We want a remote-control building-block robot in the shape of a duck, sold as a kit for school-age children. We're a toy moulder with our own mould shop and presses, and we expect 50,000 kits a year. It's a cheap toy, so cost matters a lot. Our mould shop can tune a fit to 0.01 mm but builds plain two-half moulds with no side cores. We have only one small assembly bench, so the child should build as much as possible, without tools, and be able to rebuild it into other figures. It has to mate with the blocks schools already own: 4.2 mm holes at 7 mm pitch, the last hole 5 mm from the edge, blocks 6 mm thick, pegs 2.9 mm long.

The duck should drive forwards and back at 0.2 m/s or better, turn on the spot and waddle as it goes. It's for indoor floors, including the edges of play mats up to 4 mm thick. Built up, it should stay within 280 mm wide, 190 mm long and 170 mm high, and weigh under 350 g with its cells. I'd like an hour of play from one set of ordinary shop-bought cells. It must work with our existing 38 kHz infrared handset, whichever way the duck is facing.

Children will pick it up by one wing and force a wheel round while it's driving, and neither should break it. EN 71-1 and EN IEC 62115 apply. In particular, a child mustn't reach the cells without a tool, and the battery cover mustn't leave a loose screw lying about.

**Design reasoning**

**What the duck has to push against**

I take 300 g as the working mass, so the weight is about 3 N. Rolling on a flat floor needs very little torque. The waddle and rough hands set the drive.

For the waddle I consider a body that rocks on a pivot, worked by a crank. That needs a pivot, a crank and a rod on each side. A 1 × 5 kit block pegged to the outside of each wheel, 7 mm off the axle, needs no new mechanism. The tyre's radius is 20.5 mm. The block's end peg reaches 23.6 mm from the axle and its plain end 21.4 mm, so each turn gives one lift of about 3 mm and one of under 1 mm. The end peg meets the floor √(23.6² − 20.5²) = 11.7 mm from the axle. With the whole weight on one foot, that wheel needs 3 × 11.7, about 35 N·mm.

**Two wheels, one gearbox turned over**

One motor on both wheels, with a steered third, needs a second actuator and can't spin the duck on the spot. Two separately driven wheels can. The tail rests on an acetal skid, 22 mm across, which slides in any direction without a castor's pivot. Its 25° ramp rises to 4.5 mm all round, above the edge of a 4 mm mat.

A cheap 6 V size 130 motor gives 0.7 N·mm at its rated 0.275 A and 1.6 N·mm at the 0.5 A limit I set in the driver. Each 12:36 spur stage multiplies by three at about 90% efficiency.

- Three stages give 1.6 × 27 × 0.73 = 32 N·mm at the limit, which stalls on the foot.
- Four stages give 0.7 × 81 × 0.656 = 37 N·mm at rated current, at 104 rpm. That is 104/60 × π × 41 = 223 mm/s.
- Five stages run at only 49 rpm free, about 0.1 m/s.

I choose four. A worm would save stages, but a child could not push the wheel round.

The motor lies parallel to the axle, 48 mm behind it, so all shafts lie in the plane where two ABS shells meet. Both shells come from two-half moulds, and the gears drop into open half seats. The 20 mm motor sets the unit's height at 24 mm. Pegs stand on top and underneath, so the same unit turned over serves the other side. Each wheel plane steps sideways by 3.7 mm, which lets one acetal compound gear, on a 2 × 14 mm steel pin, fill all three middle places.

When a hand forces a wheel back against its driving motor, the motor resists with (0.5 + 0.1) A × 4 N·mm/A. Through the gears that becomes 2.4 × 81 / 0.656, about 300 N·mm at the axle. The last mesh then carries some 32 N at the tooth tips, and the roots see about 53 MPa with a 6 mm face. A 3 mm face would double that, beyond what acetal takes, so I make the output gear 6 mm wide and leave the other wheels at 3 mm. I leave out a slip clutch to save pieces, which leaves the teeth a thin margin and the axle none.

**Pegs without side cores**

The blocks are ABS, parted through the middle of their edge pegs, so every peg opens with the mould. A peg that filled its hole would bear on its own parting line. I make the core 0.1 mm smaller than the hole and add four lands, 0.4 mm wide, away from that line. They are 0.02 mm tight. I estimate 8 to 10 N to pull a peg, still to be tested. This depends on our tuning moulds to 0.01 mm.

I spend as few moulds as I can. One 5 × 11 plate makes the chest, front deck and tail deck. One 3 × 5 block serves five times. One triangle makes the crest and both controller rests. The flat beams come in two lengths, and all of these rebuild into other figures.

**Wings over the wheels**

Each wing hangs on a pin through the chest's outer column of holes. The chest has no second hole behind the wing, so on its pin alone the wing would swing down onto the tyre. A yoke lies across both pins and puts a peg into each wing 28 mm further out. It fixes a 3.5° droop and keeps the wing about 0.6 mm off the tyre, once that has grown by 0.3 mm in radius from being stretched over its hub.

Lifting the duck by a wingtip puts 3 N × 112 mm = 336 N·mm on the pin. The yoke sees about 6 MPa, and the spar about 13 MPa in bending where it stands alone between its beams. ABS, which yields at about 40 MPa, carries both.

**Cells and a clear view of the handset**

Four AA cells weigh some 46 g more than four AAA. That takes the duck to about 346 g before the case grows, so I use AAA. They lie side by side in a well on the back of the controller, under a door with two tongues and a captive M2.5 screw in a brass insert.

Laid flat on the deck, the controller would put its receiver low behind the chest, with the head, even without its crest, hiding any handset below about 62°. Leaning at 45° on the two triangles, it lifts the receiver's dome to about 102 mm, and that angle drops to about 37°. The case is smoked translucent ABS, so infrared passes through the dome.

A twin lead runs from each motor to a keyed plug in the controller's side. Inside the drive it is wound twice round a post. At a friction of 0.4, that cuts a pull by e^(0.4 × 4π), about 150 times, before it reaches the solder. No lead crosses a moving joint.

**Bench work and child's work**

The bench closes each drive with four screws. The motor goes into the open base first, then the gears one by one from the motor end, and the axle last. It also builds the controller, welds the eye lenses and stretches on the tyres. The child joins the drives with the decks, pushes on wheels and feet, builds the wings and body and presses them down into the decks. Beak, eyes, crest and controller follow. For service, the wheels, decks and beams pull off and the drive shells unscrew.

**Against the brief**

- **Size:** met, at about 253 mm over the wingtips, 164 mm from beak to tail pegs and 148 mm to the crest, or some 4 mm more when both feet lift it.
- **Mass:** met on the estimate of 300 g.
- **Speed and turning:** met on fresh cells, 0.22 m/s at rated load, and it spins with the wheels opposed. At 1.2 V a cell that load leaves 0.15 m/s, a miss: motor and gear ratio must be chosen anew for that voltage.
- **Waddle:** the lift is there, but the model has both end pegs forward, 11° apart, so the duck nods. One foot must go half a turn round, and a way to keep the two motors in step has to be worked out. How it looks, and how long an ABS peg lasts as a heel, is to be tested.
- **Mats:** the skid's ramp and the 5.5 mm under the lowest beams clear 4 mm; tyre grip is to be tested.
- **One hour:** to be tested. At 0.55 A it needs 0.55 Ah, about all an AAA cell gives at that drain. With no reserve, the new motor must also draw less, or the body must lose weight to make room for AA cells.
- **Handset from any side:** missed. In a sector about 70° wide ahead, the head shades a low handset, and only its holes let light through. Before release, a second receiver must be added that looks forward from the front of the head. Its holder, and a three-core lead that the child can plug into the controller, have to be worked out.
- **Lifting by a wing:** the yoke and spar are strong enough in bending; the twist from the wing's sweep, and the pegs in the wing and between body and decks, are to be tested.
- **Forced wheel:** missed by the sum, and still to be tested. Besides the teeth, the acetal axle sees about 42 MPa in shear, past its yield of about 65/√3 = 38 MPa, and the flats in the ABS hub press with about 32 MPa. The slip clutch I left out must go in before release. It has to carry the drive's own 1.6 × 81 × 0.656 = 85 N·mm and slip by 150 N·mm, which halves these stresses. Its place in the drive, and how well it keeps that torque as it wears, have to be worked out. The model below still lacks both this clutch and the second receiver.
- **Block fit and tool-free building:** the grid is met; the feel of the pegs is to be tested.
- **Moulds:** met, no moulded piece needs a side core.
- **Battery access:** met by the captive screw, whose 2.5 mm thread stays behind a 2.05 mm lip. The remaining EN 71-1 and EN IEC 62115 tests are to be done.
- **One bench:** not shown. A shift of some 1,800 hours a year leaves 130 s a kit for 13 screws, two gear trains and the controller. The work has to be timed, and what doesn't fit bought in.
- **Cost:** not costed; 24 moulds, bought parts and bench time have to be priced before release.

design.py (build123d, millimetres) builds the pieces and their assembly, and ends with product, the parts list, where each made piece names the folder of its shop programs. Its other words: bodies: what moves as one, the first standing still; joins: how the copies of a body hold; joints: a tree, each at 0 in the pose drawn; holds_by: the pair that keeps a setting, or hand, or load; couples: gears, screws, belts and cables; rolls: how it runs on the floor; cables: drawn only; order: each copy with the way it comes from, and how far; show: about six seconds of the product at work; along: threaded on before the wire is fixed; wobbles: wheels off centre; yearly: how many are made in a year; spec: the ratings, loads, sizes and flows of such a product; drives: what moves each axis. Part 1 of 2:

FILE: design.py
"""Four-in-one building kit, built as the duck: pegged blocks on two gear motors, steered by infrared."""

from functools import cache
from math import acos, asin, cos, degrees, pi, radians, sin, sqrt, tan

from build123d import *


# The kit's grid
PITCH = 7
HOLE = 4.2
WIDE_HOLE = 6.2
MARGIN = 5  # last hole to the edge
THICK = 6
RIM = 1.5
WEB = 1.4
RING = 7.2
WIDE_RING = 8.8
CORNER = 0.4
PEG_PLAY = 0.1  # a peg's core clears its hole
PEG = HOLE - PEG_PLAY
PEG_FLATS = 3.4
PEG_GRIP = 0.02  # interference over a peg's four lands, to which each mould is tuned: about 10 N in and out
LAND = (0.4, 1.2, 0.6)  # wide, long, its ramp
PEG_LENGTH = 2.9
PEG_POCKET = (1.2, 1.7)  # cored from both faces
PEG_WEB = 1
PEG_RAMP = 0.8
PEG_CORE = 2
LEAD_IN = 0.3
DRAFT = 1
RIB_DRAFT = 0.5
BOSS_DRAFT = 0.75
PLAY = 0.2  # of a running fit between moulded pieces
GRIP = 0.06  # interference of the gears that the factory presses on

# Blocks, beams and beak
PLATE_HOLES = (11, 5)
PLATE_PIP = (1, 0.4)  # across, high
PLATE_PIPS = [(way * 2.5 * PITCH, -PITCH / 2) for way in (-1, 1)]
BLOCK_HOLES = (5, 3)
FOOT_HOLES = (5, 1)
TRIANGLE_HOLES = 5
TRIANGLE_TIP = 1.3
TRIANGLE_LIP = 1
TRIANGLE_PINHOLE = 0.8
SPAR_INNER = 6  # holes in each arm
SPAR_OUTER = 7
SPAR_ROOT = 2.5  # from the wing pin to the spar's end
SPAR_BEND = 48.5  # from the wing pin
SWEEP = 45
DROOP = 3.5
LONG_BEAM = 11
SHORT_BEAM = 5
BEAM_WIDTH = 13.4
BEAM_THICK = 3
BEAM_RECESS = 1.2
BEAM_RIM = 1.2
BEAM_RING = 6.2
BEAM_FILLET = 0.3
BEAK_HOLES = (5, 4)
BEAK_WIDTH = 36.4
BEAK_RECESS = 0.6
BEAK_PANEL = (33.6, 23)  # wide, reach from the face
BEAK_FLANGE = (1.6, 2.3)  # thick, high
WING_PIN_COLLAR = 6.4
YOKE_REACH = 4 * PITCH  # from the wing pin to the peg that sets the wing's droop
YOKE_WIDTH = 8
SKID_D = 22
SKID_RAMP = 25  # degrees, all round
SKID_TIP = 6  # radius
SKID_WALL = 1.2

# Eyes
EYE_D = 17.6
EYE_NECK = (6.4, 5)  # across, long
EYE_DEPTH = 6
EYE_WALL = 1.2
EYE_FLOOR = 2
LENS_WALL = 0.9
LENS_RISE = 1.6
PUPIL_D = 9.4
PUPIL_THICK = 0.5
EYE_BORE = EYE_D - 2 * EYE_WALL
PUPIL_DROP = (EYE_BORE - 2 * LENS_WALL - PUPIL_D) / 2

# Wheels
WHEEL_D = 41
WHEEL_WIDTH = 8
WHEEL_X = 47.7
HUB_D = 34
HUB_RING = 7.4
HUB_GRIP = 0.03  # on the axle, at the waist of the drafted bore: about 30 N on and off
HUB_RIDGE = (0.8, 2.4)  # high, wide
TYRE_WIDTH = 7.8
TYRE_SHOULDER = (2.4, 0.8)  # chamfer: down the side, across the tread
TYRE_STRETCH = 0.8  # its bore is so much under the hub; the tread grows by 0.6 on it, which is left out
TREAD_RIBS = 72
TREAD_GROOVE = (0.4, 0.7)  # deep, wide
AXLE_D = 4
AXLE_FLATS = 3
AXLE_END = 57.5
AXLE_COLLAR = (6.4, 1.2)  # across, thick
FOOT_ANGLES = {-1: 17, 1: 6}  # toe down, left and right

# Gear train: four stages of 12:36
MODULE = 0.5
PRESSURE_ANGLE = 20
PINION_TEETH = 12
WHEEL_TEETH = 36
SHIFT = 0.3
BACKLASH = 0.1
STAGES = 4
STAGE_RATIO = WHEEL_TEETH / PINION_TEETH
CENTRES = MODULE * (PINION_TEETH + WHEEL_TEETH) / 2
FACE = 3
OUTPUT_FACE = 6  # the last stage bears a wheel that is forced round against its motor
FACE_GAP = 0.7
STEP = FACE + FACE_GAP  # from one wheel's plane to the next
PINION_FACE = OUTPUT_FACE + FACE_GAP
THRUST = 0.3
THRUST_D = 4.2
GEAR_RECESS = (4.4, 7)  # from radius, to radius
GEAR_LENGTH = PINION_FACE + FACE + THRUST
OUTPUT_X = 27.7
JOURNAL = (6.6, 3)  # the output gear's hub: across, long
GEAR_PIN = (2, 14)
PIN_PLAY = 0.12
SEAT_PLAY = 0.04
PIN_CHAMFER = 0.2
ROLL_IN = (15, 1, 0.5)  # a gear's way into its seats: degrees about the pitch point, after so far toward the pinion and down
PINION_CAP = 1  # bottoms on the end of the motor's shaft

# Motor, size 130
MOTOR_D = 20
MOTOR_FLATS = 15
MOTOR_BODY = 25
MOTOR_CAP = 5
MOTOR_SHEET = 0.5
MOTOR_EDGE = 0.9
MOTOR_BUSH = (2.04, 2.6)  # bore, depth
SHAFT_INSIDE = 2.5
MOTOR_BOSS = (6, 1.6)
MOTOR_REAR_BOSS = (10, 2)
MOTOR_SHAFT = (2, 8)
MOTOR_TAB = (0.4, 2, 2.6)
MOTOR_TAB_AT = 6.6
VOLTS = 6
MOTOR_RPM = 12500  # running free
MOTOR_AMPS = (0.1, 0.275, 1)  # free, rated, stalled
MOTOR_STALL = 0.0036  # N m
LINE_OHMS = 2.6  # cells, fuse, bridge and shunt
CURRENT_LIMIT = 0.5  # of each bridge
MESH_EFFICIENCY = 0.9
CAPACITOR = (4, 2, 0.5, 0.55)  # disc across, thick, wire, tinned end
CAPACITOR_AT = 7.4

# Drive unit: x outward from the robot's middle, y from its nose, z from the axle
AXLE_Y = 26
DRIVE_HEIGHT = 24
DRIVE_WALL = 1.4
DRIVE_CORNER = 0.8
DRIVE_IN = 19
DRIVE_OUT = 43
NOSE = (38.6, 5)  # outer face, length
HEAD_IN = 10
HEAD_OUT = 51.2
HEAD_Y = (48, 95)
RIB = 1.2
SEAT_WIDTH = 4.4
SEAT_FIN = 2
CRADLE_PLAY = 0.1
SADDLES = (8, 17)  # behind the motor's front
MOTOR_STOP = 8  # height of the rear stop from the motor's axis
NOSE_PEG_X = 5 * PITCH
NOSE_TAB = (4.8, 2.6)  # wide, high
DRIVE_PEGS = [(5 * PITCH, MARGIN + PITCH), (5 * PITCH, MARGIN + 3 * PITCH), (2 * PITCH, 64), (2 * PITCH, 78)]
DRIVE_SCREWS = [(28, 7), (25.5, 45.5), (28, 58), (28, 88.2)]
SPIGOT = 1
DRIVE_SCREW_SEAT = 2.6
LEAD_D = 1.2
LEAD_X = 14.5
LEAD_POST = 6  # the lead is wound round it, so that no pull reaches the motor's terminals
LEAD_TURNS = 2
LEAD_WRAP = (LEAD_POST + LEAD_D + PLAY) / 2
LEAD_POST_AT = (LEAD_X + LEAD_WRAP, 87.5)
LEAD_NOTCH = (3.8, 2.6)  # high, wide
GROMMET_FLANGE = (5.6, 4.4, 1)  # high, wide, thick
GROMMET_SQUEEZE = 0.2  # in the notch and on the lead
GEARS = [(OUTPUT_X + k * STEP, AXLE_Y + (k + 1) * CENTRES) for k in range(STAGES - 1)]
MOTOR_X = 39.7
MOTOR_Y = AXLE_Y + STAGES * CENTRES
PINION_X = MOTOR_X + MOTOR_BOSS[1] + PLAY
PINION_LENGTH = MOTOR_X + MOTOR_SHAFT[1] + PINION_CAP - PINION_X
AXLE_X = OUTPUT_X - JOURNAL[1]

# Tapping screws 2.2 and their bosses
SCREW_D = 2.2
SCREW_HEAD = (4.2, 1.8)
SCREW_POINT = (0.4, 1.8)  # across, long
SCREW_RECESS = (2.2, 0.5, 1)
SHORT_SCREW = 6.5
LONG_SCREW = 8
PILOT = 1.75
TIP_ROOM = 0.5
CLEARANCE = 2.4
BOSS = 4.6
WELL = 4.8
WELL_BOSS = 7.2

# Controller: x across, y down the slope from its head end, z from its underside
CASE_WIDTH = 53
CASE_LENGTH = 80
CASE_HEIGHT = 14
CASE_CORNER = 5
CASE_EDGE = 1.2
CASE_WALL = 1.6
CASE_SLOPE = 45
VENT_D = 1.5
VENT_X = 23.8
VENTS = 10
SOCKET_ROWS = (20, 34, 48, 62)
SOCKET_DEPTH = 3.2
GUIDE_ROWS = (33, 61)
GUIDE = (1, 1.5)  # stands out of the wall, rises into the lid
CASE_SCREW_SEAT = 3.2
BOARD_SIZE = (47, 71, 1.6)
BOARD_Y = 3
BOARD_Z = 5
BOARD_CORNER = 3
BOARD_HOLE = 2.5
BOARD_TOP = BOARD_Z + BOARD_SIZE[2]

# Battery well for four AAA cells (IEC LR03, 10.5 x 44.5 at most)
CELL_D = 10.3
CELL_LENGTH = 44.3
CELL_NUB = (3.7, 1.2)
CELL_PITCH = 10.8
CELLS_X = [(k - 1.5) * CELL_PITCH for k in range(4)]
CONTACT_THICK = 0.4
CONTACT_HEIGHT = 9
CONTACT_CORNER = 0.6
CONTACT_PILOT = 1.5
CONTACT_TAIL = (1.2, 8)
GROOVE_LAP = 1
GROOVE_PLAY = 0.05
GROOVE_LIP = 0.6  # under the least nub of 0.8: a cell put in backwards stays off the plate
BARB = (0.3, 2, 3.5)  # stands out, starts, ends
SPRING_WIRE = 0.4
SPRING_D = 4  # lies within the cell's flat minus contact, which is 4.3 across at least
SPRING_FITTED = 4.2
SPRING_FREE = 7.2
SPRING_COILS = 4
BAY_WIDTH = 4 * CELL_PITCH + 2 * PLAY
BAY_LENGTH = CELL_LENGTH + SPRING_FITTED + 2 * CONTACT_THICK
BAY_Y = 24
BAY_FLOOR = 11.5
BAY_TOP = 22.4
BAY_WALL = 1.3
DIVIDER_HEIGHT = 3
DIVIDER_GAP = 3.4  # to the ends of the well
BAY_END = BAY_Y + BAY_LENGTH
SCREW_CAP = (4, 1)  # closes the rear screw holes: across, high
CASE_SCREWS = [(-17, 7.5), (17, 7.5), (-CELL_PITCH, 69), (CELL_PITCH, 69)]
CELL_Z = BAY_FLOOR + CELL_D / 2
TAILS = [(x, BAY_Y + CONTACT_THICK / 2) for x in (CELLS_X[0], CELLS_X[3])]
TAIL_HOLE = 1.5

# Battery door: two tongues under keepers, and one captive M2.5 screw in a brass insert (EN IEC 62115)
DOOR_THICK = 1.5
DOOR_SCREW_AT = (0, BAY_Y - 3.2)
DOOR_SCREW = (2.5, 8)  # across, long
DOOR_SCREW_HEAD = (5, 2.1)
DOOR_SCREW_NECK = 1.8
DOOR_THREAD = (0.45, 3.5)  # pitch, long
DOOR_TOWER = (5.6, 2.9, 5)  # across, bore, high: the undone thread draws back into it
DOOR_LIP = (2.05, 1.2)  # bore, thick: the thread is driven through it once, and stays behind it
INSERT = (3.5, 4)
INSERT_BOSS = 7
TONGUE = (8, 2.5)  # wide, long
TONGUES_X = (-12, 12)
TONGUE_PLAY = 0.1  # under the keeper's roof
KEEPER_GAP = 0.5  # to the door's edge
DOOR_END = BAY_END + BAY_WALL

# Motor plugs and headers, two pins at 2.54
PIN_PITCH = 2.54
HEADER_PIN = 0.64
HEADER_BACK = 1.5
HEADER_OUT = 6
HEADER_TAIL = 3
HEADER_HOLE = 1
PLUG_LENGTH = 14
PLUG_SOCKET = (6.5, 0.62, 0.62)
PLUG_END = 35
PLUG_KEY = (0.8, 0.5)
PLUG_Y = 16
PORT_PLAY = 0.4  # round what the board carries through the lid
HEADER_X = PLUG_END - PLUG_LENGTH - PIN_PITCH - HEADER_BACK

# Power switch, infrared receiver and lamp
SWITCH_AT = (-6.5, 8)
SWITCH_BODY = (8.6, 4.4, 4.5)
SWITCH_LEVER = (2, 1.5, 4)
SWITCH_TRAVEL = 2
SWITCH_SLOT = (5, 2.8)
SWITCH_FRAME = (0.2, 3.7)  # thick, high
SWITCH_WAY = 1  # depth of the lever's groove
SWITCH_PIN, SWITCH_LEG = (0.6, 0.4, 3.2), (0.3, 1.1, 4)
SWITCH_PINS = (-2, 0, 2)
SWITCH_LEGS = (-4.1, 4.1)
SWITCH_HOLES = (0.8, 1.5)
RECEIVER_AT = (7, 5.4)  # its middle leg
RECEIVER_RISE = 6.4  # from the board to the bend in its legs
RECEIVER_BODY = (5, 7, 2.8)
RECEIVER_LENS = 4
RECEIVER_LEGS = 6.5  # from the bend to the lens
DOME_AT = (RECEIVER_AT[0], 9)
DOME_Z = 17.6  # its centre
DOME_BORE = 10.8
DOME_WALL = 1.2
LAMP_AT = (-7.5, 14.5)
LAMP_D = 3
LAMP_BODY = (5.2, 1.4)  # high, radius of the dome
LAMP_FLANGE = (3.8, 1)
LAMP_RISE = 2.6
LEG = 0.5
LEG_HOLE = 0.9

# Where the blocks stand
AXLE_Z = WHEEL_D / 2
DECK_TOP = AXLE_Z + DRIVE_HEIGHT / 2 + THICK
CHEST_FRONT = MARGIN - THICK / 2
CHEST_BACK = CHEST_FRONT + THICK
EYE_ROW, BEAK_ROW, NECK_ROW, WING_ROW = 2, 4, 8, 10  # chest rows, from the top
OUTER_COLUMN = 2 * PITCH  # of the chest: takes the eyes and the wing pins
INNER_BEAM_AT = 2 * PITCH  # along the wing, from its pin
FEATHER_AT, FRONT_BEAM_AT, REAR_BEAM_AT = 4 * PITCH, 6 * PITCH, 7 * PITCH  # along the wing, from its bend
TAIL_DECK_Y = 92
KEEL_Y = TAIL_DECK_Y + 3 * PITCH
SKID_Y = KEEL_Y + PITCH

UP = (Align.CENTER, Align.CENTER, Align.MIN)
DOWN = (Align.CENTER, Align.CENTER, Align.MAX)
ALONG_X = (0, 90, 0)


def span(holes):
    """The length of a block with so many holes in a row."""
    return (holes - 1) * PITCH + 2 * MARGIN


def row(holes):
    """The places of a row's holes, from its middle."""
    return [(k - (holes - 1) / 2) * PITCH for k in range(holes)]


def chest_row(number):
    return DECK_TOP + MARGIN + (PLATE_HOLES[0] - number) * PITCH


def lean(height, angle=DRAFT):
    return height * tan(radians(angle))


# Behind the chest a neck block carries a bulkhead, which takes the wing pins and the controller's rests
BULKHEAD_FRONT = CHEST_BACK + span(BLOCK_HOLES[1])
BULKHEAD_BACK = BULKHEAD_FRONT + THICK
WING_BACK = CHEST_BACK + 2 * BEAM_THICK + span(1)
WING_PIN_LENGTH = BULKHEAD_BACK - CHEST_FRONT
YOKE_BACK = WING_BACK + THICK
SKID_HEIGHT = DECK_TOP - THICK - span(BLOCK_HOLES[1])


# Features that the kit's pieces share


def peg_core(length):
    """A shank along +z that clears the hole, with a ramp at its tip."""
    r = PEG / 2
    with BuildPart() as core:
        with BuildSketch(Plane.XZ):
            Polygon((0, 0), (r, 0), (r, length - PEG_RAMP), (r - LEAD_IN, length), (0, length), align=None)
        revolve(axis=Axis.Z)
    return core.part


def peg_lands(length):
    """Four narrow lands along +z, which alone touch the hole; they end in a ramp."""
    crest, (wide, _, ramp) = (HOLE + PEG_GRIP) / 2, LAND
    across = 2 * crest * cos(asin(PEG_FLATS / 2 / crest) - wide / crest)
    with BuildPart() as lands:
        with BuildSketch(Plane.XZ):
            Polygon((0, 0), (crest, 0), (crest, length), (crest - PEG_PLAY, length + ramp), (0, length + ramp), align=None)
        revolve(axis=Axis.Z)
        Box(PEG_FLATS, across, length + ramp, align=UP, mode=Mode.INTERSECT)
    return lands.part


@cache
def edge_peg():
    """A peg along +x from an edge at the origin, with a flat and a pocket in each face."""
    with BuildPart() as peg:
        with Locations(Location((-CORNER, 0, 0), ALONG_X)):
            add(peg_core(PEG_LENGTH + CORNER))
            add(peg_lands(LAND[1] + CORNER))
        Box(4 * PEG_LENGTH, 2 * PEG, PEG_FLATS, mode=Mode.INTERSECT)
        with Locations(*[(CORNER + PEG_POCKET[0] / 2, 0, way * (PEG_WEB + PEG) / 2) for way in (1, -1)]):
            Box(*PEG_POCKET, PEG, mode=Mode.SUBTRACT)
    return peg.part


@cache
def face_peg():
    """A hollow peg along +z from a face at the origin."""
    with BuildPart() as peg:
        add(peg_core(PEG_LENGTH))
        add(peg_lands(LAND[1]))
        Cylinder(PEG_CORE / 2, PEG_LENGTH, align=UP, mode=Mode.SUBTRACT)
    return peg.part


@cache
def ring(across, height):
    """A boss through the middle plane, drafted to both faces."""
    r, h = across / 2, height / 2
    with BuildPart() as boss:
        with BuildSketch(Plane.XZ):
            Polygon((0, -h), (r - lean(h), -h), (r, 0), (r - lean(h), h), (0, h), align=None)
        revolve(axis=Axis.Z)
    return boss.part


def rib(x0, x1, y0, y1, tip, root, draft=RIB_DRAFT):
    """A rib with these sizes at its tip, drafted toward its root."""
    grow = 2 * lean(abs(root - tip), draft)
    with BuildPart() as wall:
        for z, more in ((tip, 0), (root, grow)):
            with BuildSketch(Plane.XY.offset(z)):
                with Locations(((x0 + x1) / 2, (y0 + y1) / 2)):
                    Rectangle(abs(x1 - x0) + more, abs(y1 - y0) + more)
        loft(ruled=True)
    return wall.part


def post(across, tip, root, draft=RIB_DRAFT):
    """A round boss or core pin with that diameter at its tip, drafted toward its root."""
    r = across / 2
    with BuildPart() as boss:
        with BuildSketch(Plane.XZ):
            corners = [(0, root), (r + lean(abs(root - tip), draft), root), (r, tip), (0, tip)]
            Polygon(*(corners if tip > root else corners[::-1]), align=None)
        revolve(axis=Axis.Z)
    return boss.part


def pilot(bottom, mouth):
    """The cored hole that a tapping screw cuts its thread in."""
    return post(PILOT - lean(abs(mouth - bottom), RIB_DRAFT), bottom, mouth)


def block(outline, holes, pegs, wide=()):
    """A block, parted at z = 0: rim, middle web, ringed holes, and edge pegs given as (x, y, direction)."""
    with BuildPart() as piece:
        with BuildSketch() as plan:
            Polygon(*outline, align=None)
        extrude(amount=THICK / 2, both=True, taper=DRAFT)
        with BuildSketch() as pocket:
            add(plan.sketch)
            offset(amount=-RIM, kind=Kind.INTERSECTION)
        for way in (1, -1):
            extrude(pocket.sketch.moved(Location((0, 0, way * THICK / 2))), (THICK - WEB) / 2, dir=(0, 0, -way), mode=Mode.SUBTRACT)
        for places, outside in (([h for h in holes if h not in wide], RING), (wide, WIDE_RING)):
            if places:
                with Locations(*places):
                    add(ring(outside, THICK))
        with Locations(*holes):
            Cylinder(HOLE / 2, THICK, mode=Mode.SUBTRACT)
        if wide:
            with Locations(*wide):
                Cylinder(WIDE_HOLE / 2, THICK, mode=Mode.SUBTRACT)
        with Locations(*[Location((x, y), way) for x, y, way in pegs]):
            add(edge_peg())
    return piece.part


def square_block(columns, rows, wide=()):
    """Pegs stand at the odd holes of the -x and -y edges, and at the even holes of the other two."""
    xs, ys, x1, y1 = row(columns), row(rows), span(columns) / 2, span(rows) / 2
    pegs = [(x, -y1, -90) for x in xs[::2]] + [(x, y1, 90) for x in xs[1::2]]
    pegs += [(-x1, y, 180) for y in ys[::2]] + [(x1, y, 0) for y in ys[1::2]]
    return block([(-x1, -y1), (x1, -y1), (x1, y1), (-x1, y1)], [(x, y) for x in xs for y in ys], pegs, wide)


def beam(holes):
    """A flat beam: plain on z = 0, with a sunken panel and rings on the other face."""
    with BuildPart() as piece:
        with BuildSketch():
            RectangleRounded(span(holes), BEAM_WIDTH, CORNER)
        extrude(amount=BEAM_THICK, taper=DRAFT)
        with BuildSketch(Plane.XY.offset(BEAM_THICK)):
            RectangleRounded(span(holes) - 2 * BEAM_RIM, BEAM_WIDTH - 2 * BEAM_RIM, CORNER)
            with GridLocations(PITCH, 0, holes, 1):
                Circle(BEAM_RING / 2, mode=Mode.SUBTRACT)
        extrude(amount=-BEAM_RECESS, mode=Mode.SUBTRACT)
        fillet(piece.faces().filter_by(Plane.XY).sort_by(Axis.Z)[1].edges(), BEAM_FILLET)
        with GridLocations(PITCH, 0, holes, 1):
            Cylinder(HOLE / 2, BEAM_THICK, align=UP, mode=Mode.SUBTRACT)
    return piece.part


# Blocks


def make_plate():
    xs, ys = row(PLATE_HOLES[0]), row(PLATE_HOLES[1])
    with BuildPart() as plate:
        add(square_block(*PLATE_HOLES, wide=[(xs[0], 0), (xs[-1], 0), (0, ys[0]), (0, ys[-1])]))
        with Locations(*PLATE_PIPS):  # two pips on the web
            Cylinder(PLATE_PIP[0] / 2, WEB / 2 + PLATE_PIP[1], align=UP)
    return plate.part


def make_block():
    return square_block(*BLOCK_HOLES, wide=[(0, 0)])


def make_foot():
    return square_block(*FOOT_HOLES)


def make_triangle():
    """Half of a square block: the right angle at the origin, the short sides along x and y."""
    side, count = span(TRIANGLE_HOLES), TRIANGLE_HOLES
    at = [MARGIN + k * PITCH for k in range(count)]
    tip = TRIANGLE_TIP * sqrt(2)
    outline = [(0, 0), (side - tip, 0), (side - tip / 2, tip / 2), (tip / 2, side - tip / 2), (0, side - tip)]
    holes = [(at[i], at[j]) for i in range(count) for j in range(count - 1 - i)]
    halves = [(at[i], at[count - 1 - i]) for i in range(count)]
    along = PITCH / sqrt(2)
    pegs = [(x, 0, -90) for x in at[::2]] + [(0, y, 180) for y in at[1::2]]
    pegs += [(side / 2 + way * along, side / 2 - way * along, 45) for way in (1, -1)]
    with BuildPart() as piece:
        add(block(outline, holes, pegs))
        with BuildSketch(Plane.XY.offset(-THICK / 2)):  # the rings that the long side cuts through
            with Locations(*halves):
                Circle(RING / 2 - CORNER)
            with BuildSketch(mode=Mode.INTERSECT):
                Polygon(*outline, align=None)
                offset(amount=-TRIANGLE_LIP, kind=Kind.INTERSECTION)
        extrude(amount=THICK)
        with BuildSketch() as moons:
            with Locations(*halves):
                Circle(HOLE / 2)
            with BuildSketch(mode=Mode.INTERSECT):
                Polygon(*outline, align=None)
                offset(amount=-TRIANGLE_LIP, kind=Kind.INTERSECTION)
        for way in (1, -1):
            extrude(moons.sketch.moved(Location((0, 0, way * THICK / 2))), BEAM_RECESS, dir=(0, 0, -way), mode=Mode.SUBTRACT)
        with Locations(*[(x + PITCH / 2, x + PITCH / 2) for x in at[:2]]):  # two pinholes in the web
            Cylinder(TRIANGLE_PINHOLE / 2, WEB, mode=Mode.SUBTRACT)
    return piece.part


def on_outer_arm(along, across):
    """A point of the spar's swept arm, from its bend; across is positive toward the tail."""
    c, s = cos(radians(SWEEP)), sin(radians(SWEEP))
    return SPAR_BEND + along * c - across * s, along * s + across * c


def make_spar():
    """The 135 degree block: x runs outward from the wing pin."""
    mitre, end = MARGIN * tan(radians(SWEEP / 2)), SPAR_OUTER * PITCH + MARGIN
    outline = [(SPAR_ROOT, -MARGIN), (SPAR_BEND + mitre, -MARGIN), on_outer_arm(end, -MARGIN),
               on_outer_arm(end, MARGIN), (SPAR_BEND - mitre, MARGIN), (SPAR_ROOT, MARGIN)]
    inner = [k * PITCH for k in range(1, SPAR_INNER + 1)]
    outer = [k * PITCH for k in range(1, SPAR_OUTER + 1)]
    holes = [(x, 0) for x in inner] + [(SPAR_BEND, 0)] + [on_outer_arm(a, 0) for a in outer]
    pegs = [(x, -MARGIN, -90) for x in inner[1::2]] + [(x, MARGIN, 90) for x in inner[:4:2]]
    pegs += [(*on_outer_arm(a, -MARGIN), SWEEP - 90) for a in outer[::2]]
    pegs += [(*on_outer_arm(a, MARGIN), SWEEP + 90) for a in outer[1::2]]
    return block(outline, holes, pegs)


def make_long_beam():
    return beam(LONG_BEAM)


def make_short_beam():
    return beam(SHORT_BEAM)


def make_beak_plate():
    """A thin plate under the level of its three pegs, which point to +y."""
    length = span(BEAK_HOLES[1])
    xs, ys = row(BEAK_HOLES[0]), [y - length / 2 for y in row(BEAK_HOLES[1])]
    wide = (0, ys[2])
    with BuildPart() as piece:
        with BuildSketch():
            with Locations((0, -length / 2)):
                RectangleRounded(BEAK_WIDTH, length, CORNER)
        extrude(amount=-BEAM_THICK, taper=DRAFT)
        with BuildSketch():  # sunken panel round the three rear rows
            with Locations((0, -(BEAK_PANEL[1] + BEAK_FLANGE[0] / 2) / 2)):
                Rectangle(BEAK_PANEL[0], BEAK_PANEL[1] - BEAK_FLANGE[0] / 2)
            with Locations(*[(x, y) for x in xs for y in ys[1:]]):
                Circle(BEAM_RING / 2, mode=Mode.SUBTRACT)
            with Locations(wide):
                Circle(WIDE_RING / 2, mode=Mode.SUBTRACT)
        extrude(amount=-BEAK_RECESS, mode=Mode.SUBTRACT)
        with Locations(*[(x, y) for x in xs for y in ys]):
            Cylinder(HOLE / 2, BEAM_THICK, align=DOWN, mode=Mode.SUBTRACT)
        with Locations(wide):
            Cylinder(WIDE_HOLE / 2, BEAM_THICK, align=DOWN, mode=Mode.SUBTRACT)
        with BuildSketch(Plane.XY.offset(-BEAK_RECESS)):  # flange that carries the pegs
            with Locations((0, -BEAK_FLANGE[0] / 2)):
                Rectangle(BEAK_WIDTH - 2 * CORNER, BEAK_FLANGE[0])
        extrude(amount=BEAK_RECESS + BEAK_FLANGE[1], taper=DRAFT)
        with Locations(*[Location((x, 0), 90) for x in xs[::2]]):
            add(edge_peg())
    return piece.part


def make_wing_pin():
    """Along x from its nose: lands grip chest, yoke and bulkhead, and the collar shuts yoke and wing in against the chest."""
    collar, collar_end = YOKE_BACK - CHEST_FRONT, BULKHEAD_FRONT - PLAY - CHEST_FRONT
    lands = [RIM + LAND[2], WING_BACK - CHEST_FRONT + RIM, WING_PIN_LENGTH - RIM - LAND[2]]
    with BuildPart() as band:
        add(peg_lands(LAND[1] / 2))
        mirror(about=Plane.XY)
    with BuildPart() as pin:
        with BuildSketch():
            half = [(0, 0), (0, PEG / 2 - LEAD_IN), (PEG_RAMP, PEG / 2)]
            Polygon(*[(WING_PIN_LENGTH - x, r) for x, r in half], *half[::-1], align=None)
        revolve(axis=Axis.X)
        with Locations(*[Location((x, 0, 0), ALONG_X) for x in lands]):
            add(band.part)
        with BuildSketch(Plane.YZ.offset(collar)):
            Circle(WING_PIN_COLLAR / 2)
        extrude(amount=collar_end - collar)
        with BuildSketch(Plane.XY.offset(WEB / 2)):  # flutes keep the walls thin
            for start, end in ((RIM, collar - CORNER), (collar_end + CORNER, WING_PIN_LENGTH - RIM)):
                with Locations(((start + end) / 2, 0)):
                    SlotOverall(end - start, PEG_POCKET[0])
        flutes = extrude(amount=PEG / 2, mode=Mode.SUBTRACT)
        mirror(flutes, Plane.XY, mode=Mode.SUBTRACT)
    return pin.part


def on_yoke_arm(side, along, across):
    """A point of the yoke's drooping arm, from its wing pin; across is positive upward."""
    c, s = cos(radians(DROOP)), sin(radians(DROOP))
    return side * (OUTER_COLUMN + along * c + across * s), across * c - along * s


def yoke_body(inset=0):
    """The yoke's drafted outside, or with an inset the room in its back."""
    with BuildPart() as body:
        for z in (0, THICK - inset):
            half = YOKE_WIDTH / 2 - inset - lean(z)
            mitre, end = half * tan(radians(DROOP / 2)), YOKE_REACH + half
            arm = [(mitre, -half), (end, -half), (end, half), (-mitre, half)]
            with BuildSketch(Plane.XY.offset(z)):
                Polygon(*[on_yoke_arm(1, *corner) for corner in arm], *[on_yoke_arm(-1, *corner) for corner in arm[::-1]], align=None)
        loft(ruled=True)
    return body.part


def make_wing_yoke():
    """A channel on both wing pins, open at z = 0; a peg in each wing's last inner hole keeps the wing off tyre and foot."""
    with BuildPart() as yoke:
        add(yoke_body())
        add(yoke_body(RIM), mode=Mode.SUBTRACT)
        with GridLocations(2 * OUTER_COLUMN, 0, 2, 1):
            add(post(RING, 0, THICK - RIM, DRAFT))
            Cylinder(HOLE / 2, THICK, align=UP, mode=Mode.SUBTRACT)
            Cone(HOLE / 2 + LEAD_IN, HOLE / 2, LEAD_IN, align=UP, mode=Mode.SUBTRACT)
        with Locations(*[(*on_yoke_arm(side, YOKE_REACH, 0), THICK) for side in (-1, 1)]):
            add(face_peg())
    return yoke.part


def skid_body(inset=0):
    """A blunt cone under z = 0, or with an inset the room inside it."""
    r, tip, ramp = SKID_D / 2 - inset, SKID_TIP - inset, radians(SKID_RAMP)
    low = inset - SKID_HEIGHT
    start = (tip * sin(ramp), low + tip * (1 - cos(ramp)))
    rim = start[1] + (r - start[0]) * tan(ramp)
    with BuildPart() as body:
        with BuildSketch(Plane.XZ):
            with BuildLine():
                Polyline(start, (r, rim), (r + lean(-rim), 0), (0, 0), (0, low))
                TangentArc((0, low), start, tangent=(1, 0))
            make_face()
        revolve(axis=Axis.Z)
    return body.part


def make_skid():
    """A dish on a peg of the keel, which rides up the edge of a mat from any side; its mouth lies on z = 0."""
    with BuildPart() as skid:
        add(skid_body())
        add(skid_body(SKID_WALL), mode=Mode.SUBTRACT)
        add(post(HOLE + 2 * SKID_WALL, 0, SKID_WALL - CRADLE_PLAY - SKID_HEIGHT, DRAFT))
        Cylinder(HOLE / 2, SKID_HEIGHT - RIM - PLAY, align=DOWN, mode=Mode.SUBTRACT)
        Cone(HOLE / 2, HOLE / 2 + LEAD_IN, LEAD_IN, align=DOWN, mode=Mode.SUBTRACT)
    return skid.part


# Eyes: the back lies on z = 0, and they look to +z


def make_eye_cup():
    with BuildPart() as cup:
        with BuildSketch(Plane.XY.offset(EYE_DEPTH)):
            Circle(EYE_D / 2)
        extrude(amount=-EYE_DEPTH, taper=DRAFT)
        add(post(EYE_BORE, EYE_FLOOR, EYE_DEPTH), mode=Mode.SUBTRACT)
        chamfer(cup.edges().group_by(Axis.Z)[-1].sort_by(SortBy.RADIUS)[0], LEAD_IN)
        add(post(EYE_NECK[0], -EYE_NECK[1], 0))
        Cylinder(PEG_CORE / 2, EYE_NECK[1], align=DOWN, mode=Mode.SUBTRACT)
        with Locations(Location((0, 0, -EYE_NECK[1]), (180, 0, 0))):
            add(face_peg())
    return cup.part


def make_eye_lens():
    """A clear dome on a skirt that stands on the cup's floor."""
    outer, inner = EYE_BORE / 2, EYE_BORE / 2 - LENS_WALL
    height = EYE_DEPTH - EYE_FLOOR - LEAD_IN
    top = height + LENS_RISE
    with BuildPart() as lens:
        with BuildSketch(Plane.XZ):
            with BuildLine():
                Polyline((inner - lean(height), height - LENS_WALL + LEAD_IN), (inner, 0), (outer, 0), (outer - lean(height), height))
                TangentArc((0, top), (outer - lean(height), height), tangent=(1, 0))
                Line((0, top), (0, top - LENS_WALL))
                TangentArc((0, top - LENS_WALL), (inner - lean(height), height - LENS_WALL + LEAD_IN), tangent=(1, 0))
            make_face()
        revolve(axis=Axis.Z)
    return lens.part


def make_pupil():
    with BuildPart() as pupil:
        Cylinder(PUPIL_D / 2, PUPIL_THICK, align=UP)
    return pupil.part


# Wheels and gears turn about their own z


def flatted(grip=0):
    """The axle's section with its two flats; a seat is smaller by its grip."""
    with BuildSketch() as section:
        Circle((AXLE_D - grip) / 2)
        Rectangle(AXLE_D, AXLE_FLATS - grip, mode=Mode.INTERSECT)
    return section.sketch


def bore_mouth(piece, z):
    """The edges in which a keyed bore ends at that height."""
    level = piece.edges().filter_by_position(Axis.Z, z - GRIP, z + GRIP)
    return level.filter_by(lambda edge: (edge.center() - Vector(0, 0, z)).length < AXLE_D / 2 + PLAY)


def rim_line(across, half):
    """The hub's rim from one face to the other, with the ridge that keeps the tyre on."""
    r, (high, wide) = across / 2, HUB_RIDGE
    upper = [(r + high, 0), (r + high - lean(wide / 2), wide / 2 - LEAD_IN), (r, wide / 2 + LEAD_IN), (r - lean(half - wide / 2 - LEAD_IN), half)]
    return [(x, -z) for x, z in upper[:0:-1]] + upper


def make_wheel_hub():
    half, inner = WHEEL_WIDTH / 2, HUB_D / 2 - RIM
    sockets = [(x, y) for x in row(3) for y in row(3) if x or y]
    with BuildPart() as hub:
        with BuildSketch(Plane.XZ):
            side = [(inner, half), (inner - lean(half), WEB / 2), (0, WEB / 2)]
            Polygon(*rim_line(HUB_D, half), *side, *[(x, -z) for x, z in side[::-1]], align=None)
        revolve(axis=Axis.Z)
        with Locations((0, 0), *sockets):
            add(ring(HUB_RING, WHEEL_WIDTH))
        with Locations(*sockets):
            for face in (half, -half):  # they narrow inward, and so grip the hard-worked foot half as tight again
                add(post(HOLE - 2 * lean(half, RIB_DRAFT), 0, face), mode=Mode.SUBTRACT)
        extrude(flatted(HUB_GRIP), half, both=True, taper=-RIB_DRAFT, mode=Mode.SUBTRACT)
        chamfer(bore_mouth(hub, half) + bore_mouth(hub, -half), LEAD_IN)
    return hub.part


def make_tyre():
    half, r = TYRE_WIDTH / 2, WHEEL_D / 2
    with BuildPart() as tyre:
        with BuildSketch(Plane.XZ):
            side = [(r - TYRE_SHOULDER[0], -half), (r - lean(half), TYRE_SHOULDER[1] - half), (r, 0)]
            Polygon(*rim_line(HUB_D - TYRE_STRETCH, half)[::-1], *side, *[(x, -z) for x, z in side[1::-1]], align=None)
        revolve(axis=Axis.Z)
        with PolarLocations(r, TREAD_RIBS, 180 / TREAD_RIBS):
            Box(2 * TREAD_GROOVE[0], TREAD_GROOVE[1], TYRE_WIDTH, mode=Mode.SUBTRACT)
    return tyre.part


def make_axle():
    """Along x from its inner end: flats for the output gear, a collar, the journal, flats for the wheel."""
    length, gear_end = AXLE_END - AXLE_X, OUTPUT_X + OUTPUT_FACE - AXLE_X
    wheel_start, collar = WHEEL_X - WHEEL_WIDTH / 2 - AXLE_X, DRIVE_OUT - DRIVE_WALL - PLAY - AXLE_X
    with BuildPart() as axle:
        with BuildSketch(Plane.YZ):
            Circle(AXLE_D / 2)
        extrude(amount=length)
        with BuildSketch(Plane.YZ.offset(collar)):
            Circle(AXLE_COLLAR[0] / 2)
        extrude(amount=-AXLE_COLLAR[1])
        for x0, x1 in ((0, gear_end), (wheel_start, length)):
            with Locations(*[((x0 + x1) / 2, 0, way * AXLE_D / 2) for way in (1, -1)]):
                Box(x1 - x0, AXLE_D, AXLE_D - AXLE_FLATS, mode=Mode.SUBTRACT)
        ends = axle.edges().group_by(Axis.X)
        chamfer(ends[0] + ends[-1], LEAD_IN)
    return axle.part


@cache
def teeth(count, shift):
    """An involute gear's outline, with a tooth on +x."""
    angle, r = radians(PRESSURE_ANGLE), MODULE * count / 2
    base, root, tip = r * cos(angle), r - MODULE * (1.25 - shift), r + MODULE * (1 + shift)
    thickness = MODULE * (pi / 2 + 2 * shift * tan(angle)) - BACKLASH / 2

    def point(radius, tooth, side):
        pressure = acos(min(base / radius, 1))
        half = thickness / (2 * r) + tan(angle) - angle - tan(pressure) + pressure
        return Vector(radius, 0).rotate(Axis.Z, degrees(2 * pi * tooth / count + side * half))

    with BuildSketch() as outline:
        with BuildLine():
            for k in range(count):
                for side in (-1, 1):
                    Line(point(root, k, side), point(base, k, side))
                    ThreePointArc(point(base, k, side), point((base + tip) / 2, k, side), point(tip, k, side))
                Line(point(tip, k, -1), point(tip, k, 1))
                Line(point(root, k, 1), point(root, (k + 1) % count, -1))
        make_face()
    return outline.sketch


@cache
def gear_wheel(face):
    """The large wheel from z = 0, with its web thinned from both faces."""
    (inner, outer), deep = GEAR_RECESS, (face - WEB) / 2
    with BuildPart() as wheel:
        extrude(teeth(WHEEL_TEETH, -SHIFT), face, dir=(0, 0, 1))
        with BuildSketch(Plane.XY, Plane.XY.offset(face - deep)):
            Circle(outer)
            Circle(inner, mode=Mode.SUBTRACT)
        extrude(amount=deep, mode=Mode.SUBTRACT)
    return wheel.part


def make_compound_gear():
    with BuildPart() as gear:
        extrude(teeth(PINION_TEETH, SHIFT), PINION_FACE, dir=(0, 0, 1))
        with Locations((0, 0, PINION_FACE)):
            add(gear_wheel(FACE))
            Cylinder(THRUST_D / 2, FACE + THRUST, align=UP)
        Cylinder((GEAR_PIN[0] + PIN_PLAY) / 2, GEAR_LENGTH, align=UP, mode=Mode.SUBTRACT)
    return gear.part


def make_output_gear():
    with BuildPart() as gear:
        add(gear_wheel(OUTPUT_FACE))
        Cylinder(JOURNAL[0] / 2, JOURNAL[1], align=DOWN)
        Cylinder(GEAR_RECESS[0] - THRUST, THRUST, align=DOWN)
        extrude(flatted(GRIP), OUTPUT_FACE + JOURNAL[1], both=True, mode=Mode.SUBTRACT)
        chamfer(bore_mouth(gear, OUTPUT_FACE), LEAD_IN)
    return gear.part


def make_motor_pinion():
    bore = (MOTOR_SHAFT[0] - GRIP) / 2
    with BuildPart() as pinion:
        extrude(teeth(PINION_TEETH, SHIFT), PINION_LENGTH, dir=(0, 0, 1))
        Cylinder(bore, PINION_LENGTH - PINION_CAP, align=UP, mode=Mode.SUBTRACT)
        Cone(bore + LEAD_IN, bore, LEAD_IN, align=UP, mode=Mode.SUBTRACT)
    return pinion.part


# Drive unit: every shaft lies in the plane where its two shells meet


def drive_outline(inset):
    """Nose, gear case and the wider head that holds the motor."""
    inner, nose, outer, left, right = DRIVE_IN + inset, NOSE[0] - inset, DRIVE_OUT - inset, HEAD_IN + inset, HEAD_OUT - inset
    step, front, back = NOSE[1] + inset, HEAD_Y[0] + inset, HEAD_Y[1] - inset
    return [(inner, inset), (nose, inset), (nose, step), (outer, step), (outer, front), (right, front), (right, back), (left, back), (left, front), (inner, front)]


@cache
def drive_body(inset=0):
    """The lower shell's drafted outside, or with an inset the room inside it."""
    depth = DRIVE_HEIGHT / 2 - inset
    with BuildPart() as body:
        for z in (0, depth):
            with BuildSketch(Plane.XY.offset(-z)):
                Polygon(*drive_outline(inset + lean(z)), align=None)
        loft(ruled=True)
        fillet(body.edges().filter_by(lambda edge: abs(edge.center().Z + depth / 2) < depth / 4), DRIVE_CORNER)
    return body.part


def motor_section(more=0):
    with BuildSketch() as section:
        Circle((MOTOR_D + more) / 2)
        Rectangle(2 * MOTOR_D, MOTOR_FLATS + more, mode=Mode.INTERSECT)
    return section.sketch


def mouth(x0, x1, y, across):
    """The lead-in of a seat from x0 to x1 about y: it widens at 45 degrees up to z = 0."""
    return rib(x0 + PLAY, x1 - PLAY, y - across / 2 + PLAY, y + across / 2 - PLAY, -LEAD_IN - PLAY, 0, draft=45)


@cache
def drive_openings():
    """The axle's bearing in the outer wall, and the notch for the lead's grommet."""
    with BuildPart() as openings:
        with Locations((DRIVE_OUT - DRIVE_WALL / 2, AXLE_Y)):
            Cylinder((AXLE_D + PLAY) / 2, 2 * DRIVE_WALL, rotation=ALONG_X)
        add(mouth(DRIVE_OUT - 2 * DRIVE_WALL, DRIVE_OUT + DRIVE_WALL, AXLE_Y, AXLE_D + PLAY))
        mirror(about=Plane.XY)
        with BuildSketch(Plane.XZ.offset(DRIVE_WALL / 2 - HEAD_Y[1])):
            with Locations((LEAD_X, 0)):
                SlotOverall(*LEAD_NOTCH, rotation=90)
        extrude(amount=DRIVE_WALL, both=True)
    return openings.part


@cache
def drive_half():
    """What both shells share, below z = 0: walls, gear seats, motor cradle, the lead's post and pegs."""
    depth = DRIVE_HEIGHT / 2
    floor = DRIVE_WALL - depth
    cradle = (MOTOR_Y - MOTOR_FLATS / 2, MOTOR_Y + MOTOR_FLATS / 2 + 2 * RIB)
    seat, pocket = GEAR_PIN[0] + SEAT_PLAY, GEAR_PIN[1] + PLAY
    with BuildPart() as shell:
        add(drive_body())
        add(drive_body(DRIVE_WALL), mode=Mode.SUBTRACT)
        for x, y in GEARS:  # a T-shaped seat at each end of a gear pin
            inner, outer = x - PLAY, x + GEAR_LENGTH + PLAY
            wall = (DRIVE_OUT if y < HEAD_Y[0] else HEAD_OUT) - DRIVE_WALL / 2
            shift = RIB / 2 if y - SEAT_WIDTH < HEAD_Y[0] < y else 0  # the seat at the head's front wall merges with it
            add(rib(inner - RIB, inner, y - SEAT_WIDTH / 2, y + SEAT_WIDTH / 2, 0, floor))
            add(rib(inner - RIB - SEAT_FIN, inner - RIB / 2, y - RIB / 2, y + RIB / 2, 0, floor))
            add(rib(outer, outer + RIB, y - SEAT_WIDTH / 2 + shift, y + SEAT_WIDTH / 2, 0, floor))
            add(rib(outer + RIB / 2, wall, y - RIB / 2 - 2 * shift, y + RIB / 2, 0, floor))
            with Locations((x + GEAR_LENGTH / 2, y)):
                Cylinder(seat / 2, pocket, rotation=ALONG_X, mode=Mode.SUBTRACT)
                add(mouth(-pocket / 2, pocket / 2, 0, seat), mode=Mode.SUBTRACT)
            add(mouth(inner, outer, y, SEAT_WIDTH + RIB), mode=Mode.SUBTRACT)
        bearing = OUTPUT_X - THRUST - PLAY  # the output gear's hub runs in this rib
        reach = JOURNAL[0] / 2 + 2 * RIB
        add(rib(bearing - DRIVE_WALL, bearing, AXLE_Y - reach, AXLE_Y + reach, 0, floor))
        add(rib(DRIVE_IN + DRIVE_WALL / 2, bearing - RIB / 2, AXLE_Y - RIB / 2, AXLE_Y + RIB / 2, -reach, floor))
        with Locations((bearing, AXLE_Y)):
            Cylinder((JOURNAL[0] + PLAY) / 2, 2 * JOURNAL[1], rotation=ALONG_X, mode=Mode.SUBTRACT)
        add(mouth(bearing - JOURNAL[1], bearing + RIB, AXLE_Y, JOURNAL[0] + PLAY), mode=Mode.SUBTRACT)
        add(mouth(bearing, DRIVE_OUT - DRIVE_WALL, AXLE_Y, 2 * GEAR_RECESS[0]), mode=Mode.SUBTRACT)
        front = MOTOR_X + CRADLE_PLAY
        add(rib(front, front + RIB, cradle[0], HEAD_Y[1] - DRIVE_WALL / 2, 0, floor))  # centres the motor's boss
        with Locations((MOTOR_X, MOTOR_Y)):
            Cylinder((MOTOR_BOSS[0] + PLAY) / 2, 4 * RIB, rotation=ALONG_X, mode=Mode.SUBTRACT)
        for back in SADDLES:
            add(rib(MOTOR_X - back - RIB, MOTOR_X - back, cradle[0] - 2 * RIB, cradle[1], 0, floor))
        can = Plane((MOTOR_X - SADDLES[0] + RIB, MOTOR_Y, 0), x_dir=(0, 0, 1), z_dir=(-1, 0, 0))
        extrude(can * motor_section(PLAY), SADDLES[1] - SADDLES[0] + 3 * RIB, mode=Mode.SUBTRACT)
        stop = MOTOR_X - MOTOR_BODY - PLAY
        add(rib(stop - RIB, stop, MOTOR_Y - SEAT_WIDTH, MOTOR_Y + SEAT_WIDTH, -MOTOR_STOP, floor))
        add(mouth(stop, front, MOTOR_Y, MOTOR_FLATS + PLAY), mode=Mode.SUBTRACT)
        add(mouth(front - RIB, front + 2 * RIB, MOTOR_Y, MOTOR_BOSS[0] + PLAY), mode=Mode.SUBTRACT)
        with Locations(LEAD_POST_AT):
            add(post(LEAD_POST, 0, floor, BOSS_DRAFT))
            add(post(LEAD_POST - 2 * RIB, floor, 0, BOSS_DRAFT), mode=Mode.SUBTRACT)
        add(drive_openings(), mode=Mode.SUBTRACT)
        with Locations(*[Location((x, y, -depth), (180, 0, 0)) for x, y in DRIVE_PEGS]):
            add(face_peg())
    return shell.part


def make_drive_base():
    floor = DRIVE_WALL - DRIVE_HEIGHT / 2
    with BuildPart() as base:
        add(drive_half())
        with Locations(*DRIVE_SCREWS):
            add(post(BOSS, SPIGOT, floor))
            add(pilot(floor + RIB, SPIGOT), mode=Mode.SUBTRACT)
        with Locations((NOSE_PEG_X, DRIVE_WALL / 2)):  # a tab carries the peg for the front beam
            Box(NOSE_TAB[0], DRIVE_WALL, NOSE_TAB[1], align=UP)
        with Locations(Location((NOSE_PEG_X, 0), -90)):
            add(edge_peg())
    return base.part


def cover_wells():
    """The sunken seats of the cover's screw heads."""
    with BuildPart() as wells:
        with Locations(*DRIVE_SCREWS):
            add(post(WELL, DRIVE_SCREW_SEAT, DRIVE_HEIGHT / 2))
    return wells.part


def nose_notch():
    """Takes the base's tab."""
    with BuildPart() as notch:
        with Locations((NOSE_PEG_X, DRIVE_WALL / 2)):
            Box(NOSE_TAB[0] + PLAY, DRIVE_WALL + 2 * PLAY, NOSE_TAB[1] + PLAY, align=UP)
    return notch.part


def make_drive_cover():
    with BuildPart() as cover:
        add(mirror(drive_half(), Plane.XY, mode=Mode.PRIVATE))
        with Locations(*DRIVE_SCREWS):
            add(post(WELL_BOSS, 0, DRIVE_HEIGHT / 2 - DRIVE_WALL, BOSS_DRAFT))
            Cylinder((BOSS + PLAY) / 2, SPIGOT, align=UP, mode=Mode.SUBTRACT)
            Cylinder(CLEARANCE / 2, DRIVE_SCREW_SEAT, align=UP, mode=Mode.SUBTRACT)
        add(cover_wells(), mode=Mode.SUBTRACT)
        add(nose_notch(), mode=Mode.SUBTRACT)
    return cover.part


# Controller


def case_plan(inset=0, z=BOARD_TOP):
    with BuildSketch(Plane.XY.offset(z)) as plan:
        with Locations((0, CASE_LENGTH / 2)):
            RectangleRounded(CASE_WIDTH - 2 * inset, CASE_LENGTH - 2 * inset, CASE_CORNER - inset)
    return plan.sketch


def base_hollows():
    """What opens to the base's underside: sockets for the kit's pegs, and the screws' wells."""
    with BuildPart() as hollows:
        with Locations(*[(x, y) for x in (-PITCH, PITCH) for y in SOCKET_ROWS]):
            Cylinder(HOLE / 2, SOCKET_DEPTH, align=UP)
            Cone(HOLE / 2 + LEAD_IN, HOLE / 2, LEAD_IN, align=UP)
        with Locations(*CASE_SCREWS):
            add(post(WELL, CASE_SCREW_SEAT, 0))
    return hollows.part


def make_controller_base():
    inside = CASE_WIDTH / 2 - CASE_WALL
    with BuildPart() as base:
        extrude(case_plan(), -BOARD_TOP, taper=DRAFT)
        fillet(base.edges().group_by(Axis.Z)[0], CASE_EDGE)
        extrude(case_plan(CASE_WALL), CASE_WALL - BOARD_TOP, taper=DRAFT, mode=Mode.SUBTRACT)
        with Locations(*[(x, y) for x in (-PITCH, PITCH) for y in SOCKET_ROWS]):
            add(post(HOLE + 2 * RIB, SOCKET_DEPTH + RIB, CASE_WALL))
        with Locations(*CASE_SCREWS):
            add(post(WELL_BOSS, BOARD_Z, CASE_WALL))
            Cylinder(CLEARANCE / 2, BOARD_Z, align=UP, mode=Mode.SUBTRACT)
        add(base_hollows(), mode=Mode.SUBTRACT)
        for way in (-1, 1):  # guides centre the board and the lid
            for y in GUIDE_ROWS:
                add(rib(way * (inside - GUIDE[0] - CRADLE_PLAY), way * (inside - PLAY), y - RIB, y + RIB, BOARD_TOP + GUIDE[1], CASE_WALL))
                add(rib(way * (inside - GUIDE[0] / 2), way * (inside + GUIDE[0] / 2), y - RIB - PLAY, y + RIB + PLAY, BOARD_TOP, CASE_WALL))
        with Locations((0, CASE_LENGTH / 2)):
            with GridLocations(2 * VENT_X, PITCH, 2, VENTS):
                Cylinder(VENT_D / 2, CASE_WALL, align=UP, mode=Mode.SUBTRACT)
    return base.part

def bay_plan(outset, z):
    with BuildSketch(Plane.XY.offset(z)) as plan:
        with Locations((0, BAY_Y + BAY_LENGTH / 2)):
            RectangleRounded(BAY_WIDTH + 2 * outset, BAY_LENGTH + 2 * outset, CORNER + outset)
    return plan.sketch


def plug_ports():
    """A keyed notch in each side of the lid."""
    with BuildPart() as ports:
        with Locations(*[(way * (CASE_WIDTH - CASE_WALL) / 2, PLUG_Y, BOARD_TOP) for way in (-1, 1)]):
            Box(2 * CASE_WALL, 2 * PIN_PITCH + 2 * PORT_PLAY, PIN_PITCH + PORT_PLAY, align=UP)
            Box(2 * CASE_WALL, PLUG_KEY[0] + 2 * PORT_PLAY, PIN_PITCH + PLUG_KEY[1] + PORT_PLAY, align=UP)
    return ports.part


def lid_pilots():
    with BuildPart() as pilots:
        with Locations(*CASE_SCREWS):
            add(pilot(CASE_SCREW_SEAT + LONG_SCREW + TIP_ROOM, BOARD_TOP))
    return pilots.part


def dome(wall):
    """The receiver's dome with so much wall, from the lid's ceiling up; with none, the room inside it."""
    r, foot = DOME_BORE / 2 + wall, CASE_HEIGHT - CASE_WALL
    with BuildPart() as body:
        with BuildSketch(Plane.XZ):
            with BuildLine():
                Polyline((0, DOME_Z + r), (0, foot), (r + lean(DOME_Z - foot), foot), (r, DOME_Z))
                TangentArc((0, DOME_Z + r), (r, DOME_Z), tangent=(1, 0))
            make_face()
        revolve(axis=Axis.Z)
    return body.part.moved(Location(DOME_AT))


def keeper_rooms():
    """The shafts under the door's keepers, which open into the case."""
    half, roof = TONGUE[0] / 2 + PLAY, BAY_TOP + DOOR_THICK + TONGUE_PLAY
    with BuildPart() as rooms:
        with Locations(*[(x, DOOR_END) for x in TONGUES_X]):
            add(rib(-half, half, KEEPER_GAP - TONGUE_PLAY, TONGUE[1] + PLAY, roof, CASE_HEIGHT - CASE_WALL))
    return rooms.part


def contact_width(cells):
    return cells * CELL_PITCH - RIB


CONTACTS = [(CELLS_X[0], BAY_Y, 1), (0, BAY_Y, 2), (CELLS_X[3], BAY_Y, 1),
            (-CELL_PITCH, BAY_END - CONTACT_THICK, 2), (CELL_PITCH, BAY_END - CONTACT_THICK, 2)]  # x, y, cells


def make_controller_lid():
    """Smoked and translucent like the base, so the handset's light passes its dome from every side."""
    ceiling, groove_top = CASE_HEIGHT - CASE_WALL, BAY_FLOOR + CONTACT_HEIGHT
    with BuildPart() as lid:
        extrude(case_plan(), CASE_HEIGHT - BOARD_TOP, taper=DRAFT)
        fillet(lid.edges().group_by(Axis.Z)[-1], CASE_EDGE)
        extrude(case_plan(CASE_WALL), ceiling - BOARD_TOP, taper=DRAFT, mode=Mode.SUBTRACT)
        outside = bay_plan(BAY_WALL + PLAY, ceiling)  # the battery well
        extrude(outside, BAY_TOP - ceiling, taper=RIB_DRAFT)
        extrude(outside, BAY_FLOOR - BAY_WALL - ceiling, taper=DRAFT)
        with Locations(DOOR_SCREW_AT):
            add(post(INSERT_BOSS, BAY_TOP, CASE_HEIGHT))
        extrude(bay_plan(lean(BAY_TOP - BAY_FLOOR, RIB_DRAFT), BAY_TOP), BAY_FLOOR - BAY_TOP, taper=RIB_DRAFT, mode=Mode.SUBTRACT)
        with Locations((*DOOR_SCREW_AT, CASE_HEIGHT)):
            Cylinder(INSERT[0] / 2, BAY_TOP - CASE_HEIGHT, align=UP, mode=Mode.SUBTRACT)
        half, top = TONGUE[0] / 2 + PLAY + RIB, BAY_TOP + DOOR_THICK + TONGUE_PLAY + RIB
        with Locations(*[(x, DOOR_END) for x in TONGUES_X]):  # keepers for the door's tongues
            add(rib(-half, half, -KEEPER_GAP, TONGUE[1] + PLAY + RIB, top, CASE_HEIGHT))
            add(rib(-half - RIB, half + RIB, -BAY_WALL, KEEPER_GAP, BAY_TOP, top), mode=Mode.SUBTRACT)
        add(keeper_rooms(), mode=Mode.SUBTRACT)
        add(dome(DOME_WALL))
        add(dome(0), mode=Mode.SUBTRACT)
        for x in (-CELL_PITCH, 0, CELL_PITCH):  # dividers between the cells
            add(rib(x - RIB / 2, x + RIB / 2, BAY_Y + DIVIDER_GAP, BAY_END - DIVIDER_GAP, BAY_FLOOR + DIVIDER_HEIGHT, BAY_FLOOR))
        for y, way, stems in ((BAY_Y, 1, (-CELL_PITCH, CELL_PITCH)), (BAY_END, -1, (0,))):  # grooved ribs for the contacts
            for x in (-2 * CELL_PITCH, *stems, 2 * CELL_PITCH):
                outer = RIB / 2 + (GROOVE_LAP if abs(x) < 2 * CELL_PITCH else 0)
                side = 1 if x >= 0 else -1
                add(rib(x - side * (RIB / 2 + GROOVE_LAP), x + side * outer, y - way * PLAY, y + way * (CONTACT_THICK + GROOVE_PLAY + GROOVE_LIP), groove_top, BAY_FLOOR))
        for x, y, cells in CONTACTS:
            half, front = contact_width(cells) / 2 + GROOVE_PLAY, y - (GROOVE_PLAY if y > BAY_Y else 0)
            add(rib(x - half, x + half, front, front + CONTACT_THICK + GROOVE_PLAY, BAY_FLOOR, groove_top), mode=Mode.SUBTRACT)
        with Locations(*[(x, BAY_Y + GROOVE_LAP / 2, BAY_FLOOR) for x, y in TAILS]):
            Box(2 * CONTACT_TAIL[0], GROOVE_LAP, BAY_WALL, align=DOWN, mode=Mode.SUBTRACT)
        for x, y in CASE_SCREWS:
            with Locations((x, y)):
                add(post(BOSS, BOARD_TOP, ceiling if y < BAY_Y else BAY_FLOOR - BAY_WALL))
                if y > BAY_Y:
                    add(post(SCREW_CAP[0], BAY_FLOOR + SCREW_CAP[1], BAY_FLOOR))
        add(lid_pilots(), mode=Mode.SUBTRACT)
        add(plug_ports(), mode=Mode.SUBTRACT)
        with BuildSketch(Plane.XY.offset(ceiling)):  # switch slot and lamp window
            with Locations(SWITCH_AT):
                RectangleRounded(*SWITCH_SLOT, CORNER)
            with Locations(LAMP_AT):
                Circle(LAMP_D / 2 + PORT_PLAY)
        extrude(amount=CASE_WALL, mode=Mode.SUBTRACT)
    return lid.part


def make_battery_door():
    with BuildPart() as door:
        with BuildSketch():
            add(bay_plan(BAY_WALL, 0))
            SlotCenterPoint((0, BAY_Y), DOOR_SCREW_AT, INSERT_BOSS)
            with Locations(*[(x, DOOR_END) for x in TONGUES_X]):
                Rectangle(TONGUE[0], 2 * TONGUE[1])
        extrude(amount=DOOR_THICK)
        chamfer(door.edges().group_by(Axis.Y)[-1].group_by(Axis.Z)[-1], KEEPER_GAP)
        across, bore, high = DOOR_TOWER
        with Locations(DOOR_SCREW_AT):
            add(post(across, high, DOOR_THICK))
            add(post(bore, high - DOOR_LIP[1], 0), mode=Mode.SUBTRACT)
            Cylinder(DOOR_LIP[0] / 2, high, align=UP, mode=Mode.SUBTRACT)
        for y in (BAY_Y + BAY_LENGTH / 4, BAY_END - BAY_LENGTH / 4):  # ribs centre it and keep the cells down
            add(rib(CORNER - BAY_WIDTH / 2, BAY_WIDTH / 2 - CORNER, y - RIB / 2, y + RIB / 2, BAY_FLOOR + CELL_D + PLAY - BAY_TOP, 0))
    return door.part


def contact_blank(cells):
    """A contact plate that stands on the x axis, with a solder tail or with two barbs; its pilot hole lies on a cell's axis."""
    with BuildSketch() as blank:
        with Locations((0, CONTACT_HEIGHT / 2)):
            RectangleRounded(contact_width(cells), CONTACT_HEIGHT, CONTACT_CORNER)
        if cells == 1:
            Rectangle(*CONTACT_TAIL, align=(Align.CENTER, Align.MAX))
            fillet(blank.vertices().filter_by(lambda corner: abs(corner.X) < CONTACT_TAIL[0]), CONTACT_THICK / 2)
        else:
            Polygon(*barb(1), *barb(-1)[::-1], align=None)
        with Locations(pilot_place(cells)):
            Circle(CONTACT_PILOT / 2, mode=Mode.SUBTRACT)
    return blank.sketch


def barb(side):
    """The corners of a bridge contact's barb, which bites into the end of its groove."""
    edge = contact_width(2) / 2
    return [(side * edge, BARB[1]), (side * (edge + BARB[0]), BARB[2])]


def pilot_place(cells):
    return (cells - 1) * -CELL_PITCH / 2, CELL_D / 2


def make_bridge_contact():
    with BuildPart() as contact:
        extrude(contact_blank(2), CONTACT_THICK, dir=(0, 0, 1))
    return contact.part


def make_end_contact():
    with BuildPart() as contact:
        extrude(contact_blank(1), CONTACT_THICK, dir=(0, 0, 1))
    return contact.part


def make_cell_spring():
    with BuildPart() as spring:
        Cylinder(SPRING_D / 2, SPRING_FITTED, align=UP)
        Cylinder(SPRING_D / 2 - SPRING_WIRE, SPRING_FITTED, align=UP, mode=Mode.SUBTRACT)
    return spring.part


HEADER_PINS = [(way * HEADER_X, PLUG_Y + k * PIN_PITCH / 2) for way in (-1, 1) for k in (-1, 1)]
RECEIVER_PINS = [(RECEIVER_AT[0] + k * PIN_PITCH, RECEIVER_AT[1]) for k in (-1, 0, 1)]  # output, ground, supply
LAMP_PINS = [(LAMP_AT[0] + k * PIN_PITCH / 2, LAMP_AT[1]) for k in (-1, 1)]


def make_board():
    width, length, thick = BOARD_SIZE
    holes = [(CASE_SCREWS, BOARD_HOLE), (TAILS, TAIL_HOLE), (HEADER_PINS, HEADER_HOLE), (RECEIVER_PINS + LAMP_PINS, LEG_HOLE)]
    holes += [([(SWITCH_AT[0] + x, SWITCH_AT[1]) for x in xs], d) for xs, d in zip((SWITCH_PINS, SWITCH_LEGS), SWITCH_HOLES)]
    with BuildPart() as board:
        with BuildSketch():
            with Locations((0, BOARD_Y + length / 2)):
                RectangleRounded(width, length, BOARD_CORNER)
            for places, across in holes:
                with Locations(*places):
                    Circle(across / 2, mode=Mode.SUBTRACT)
        extrude(amount=thick)
    return board.part
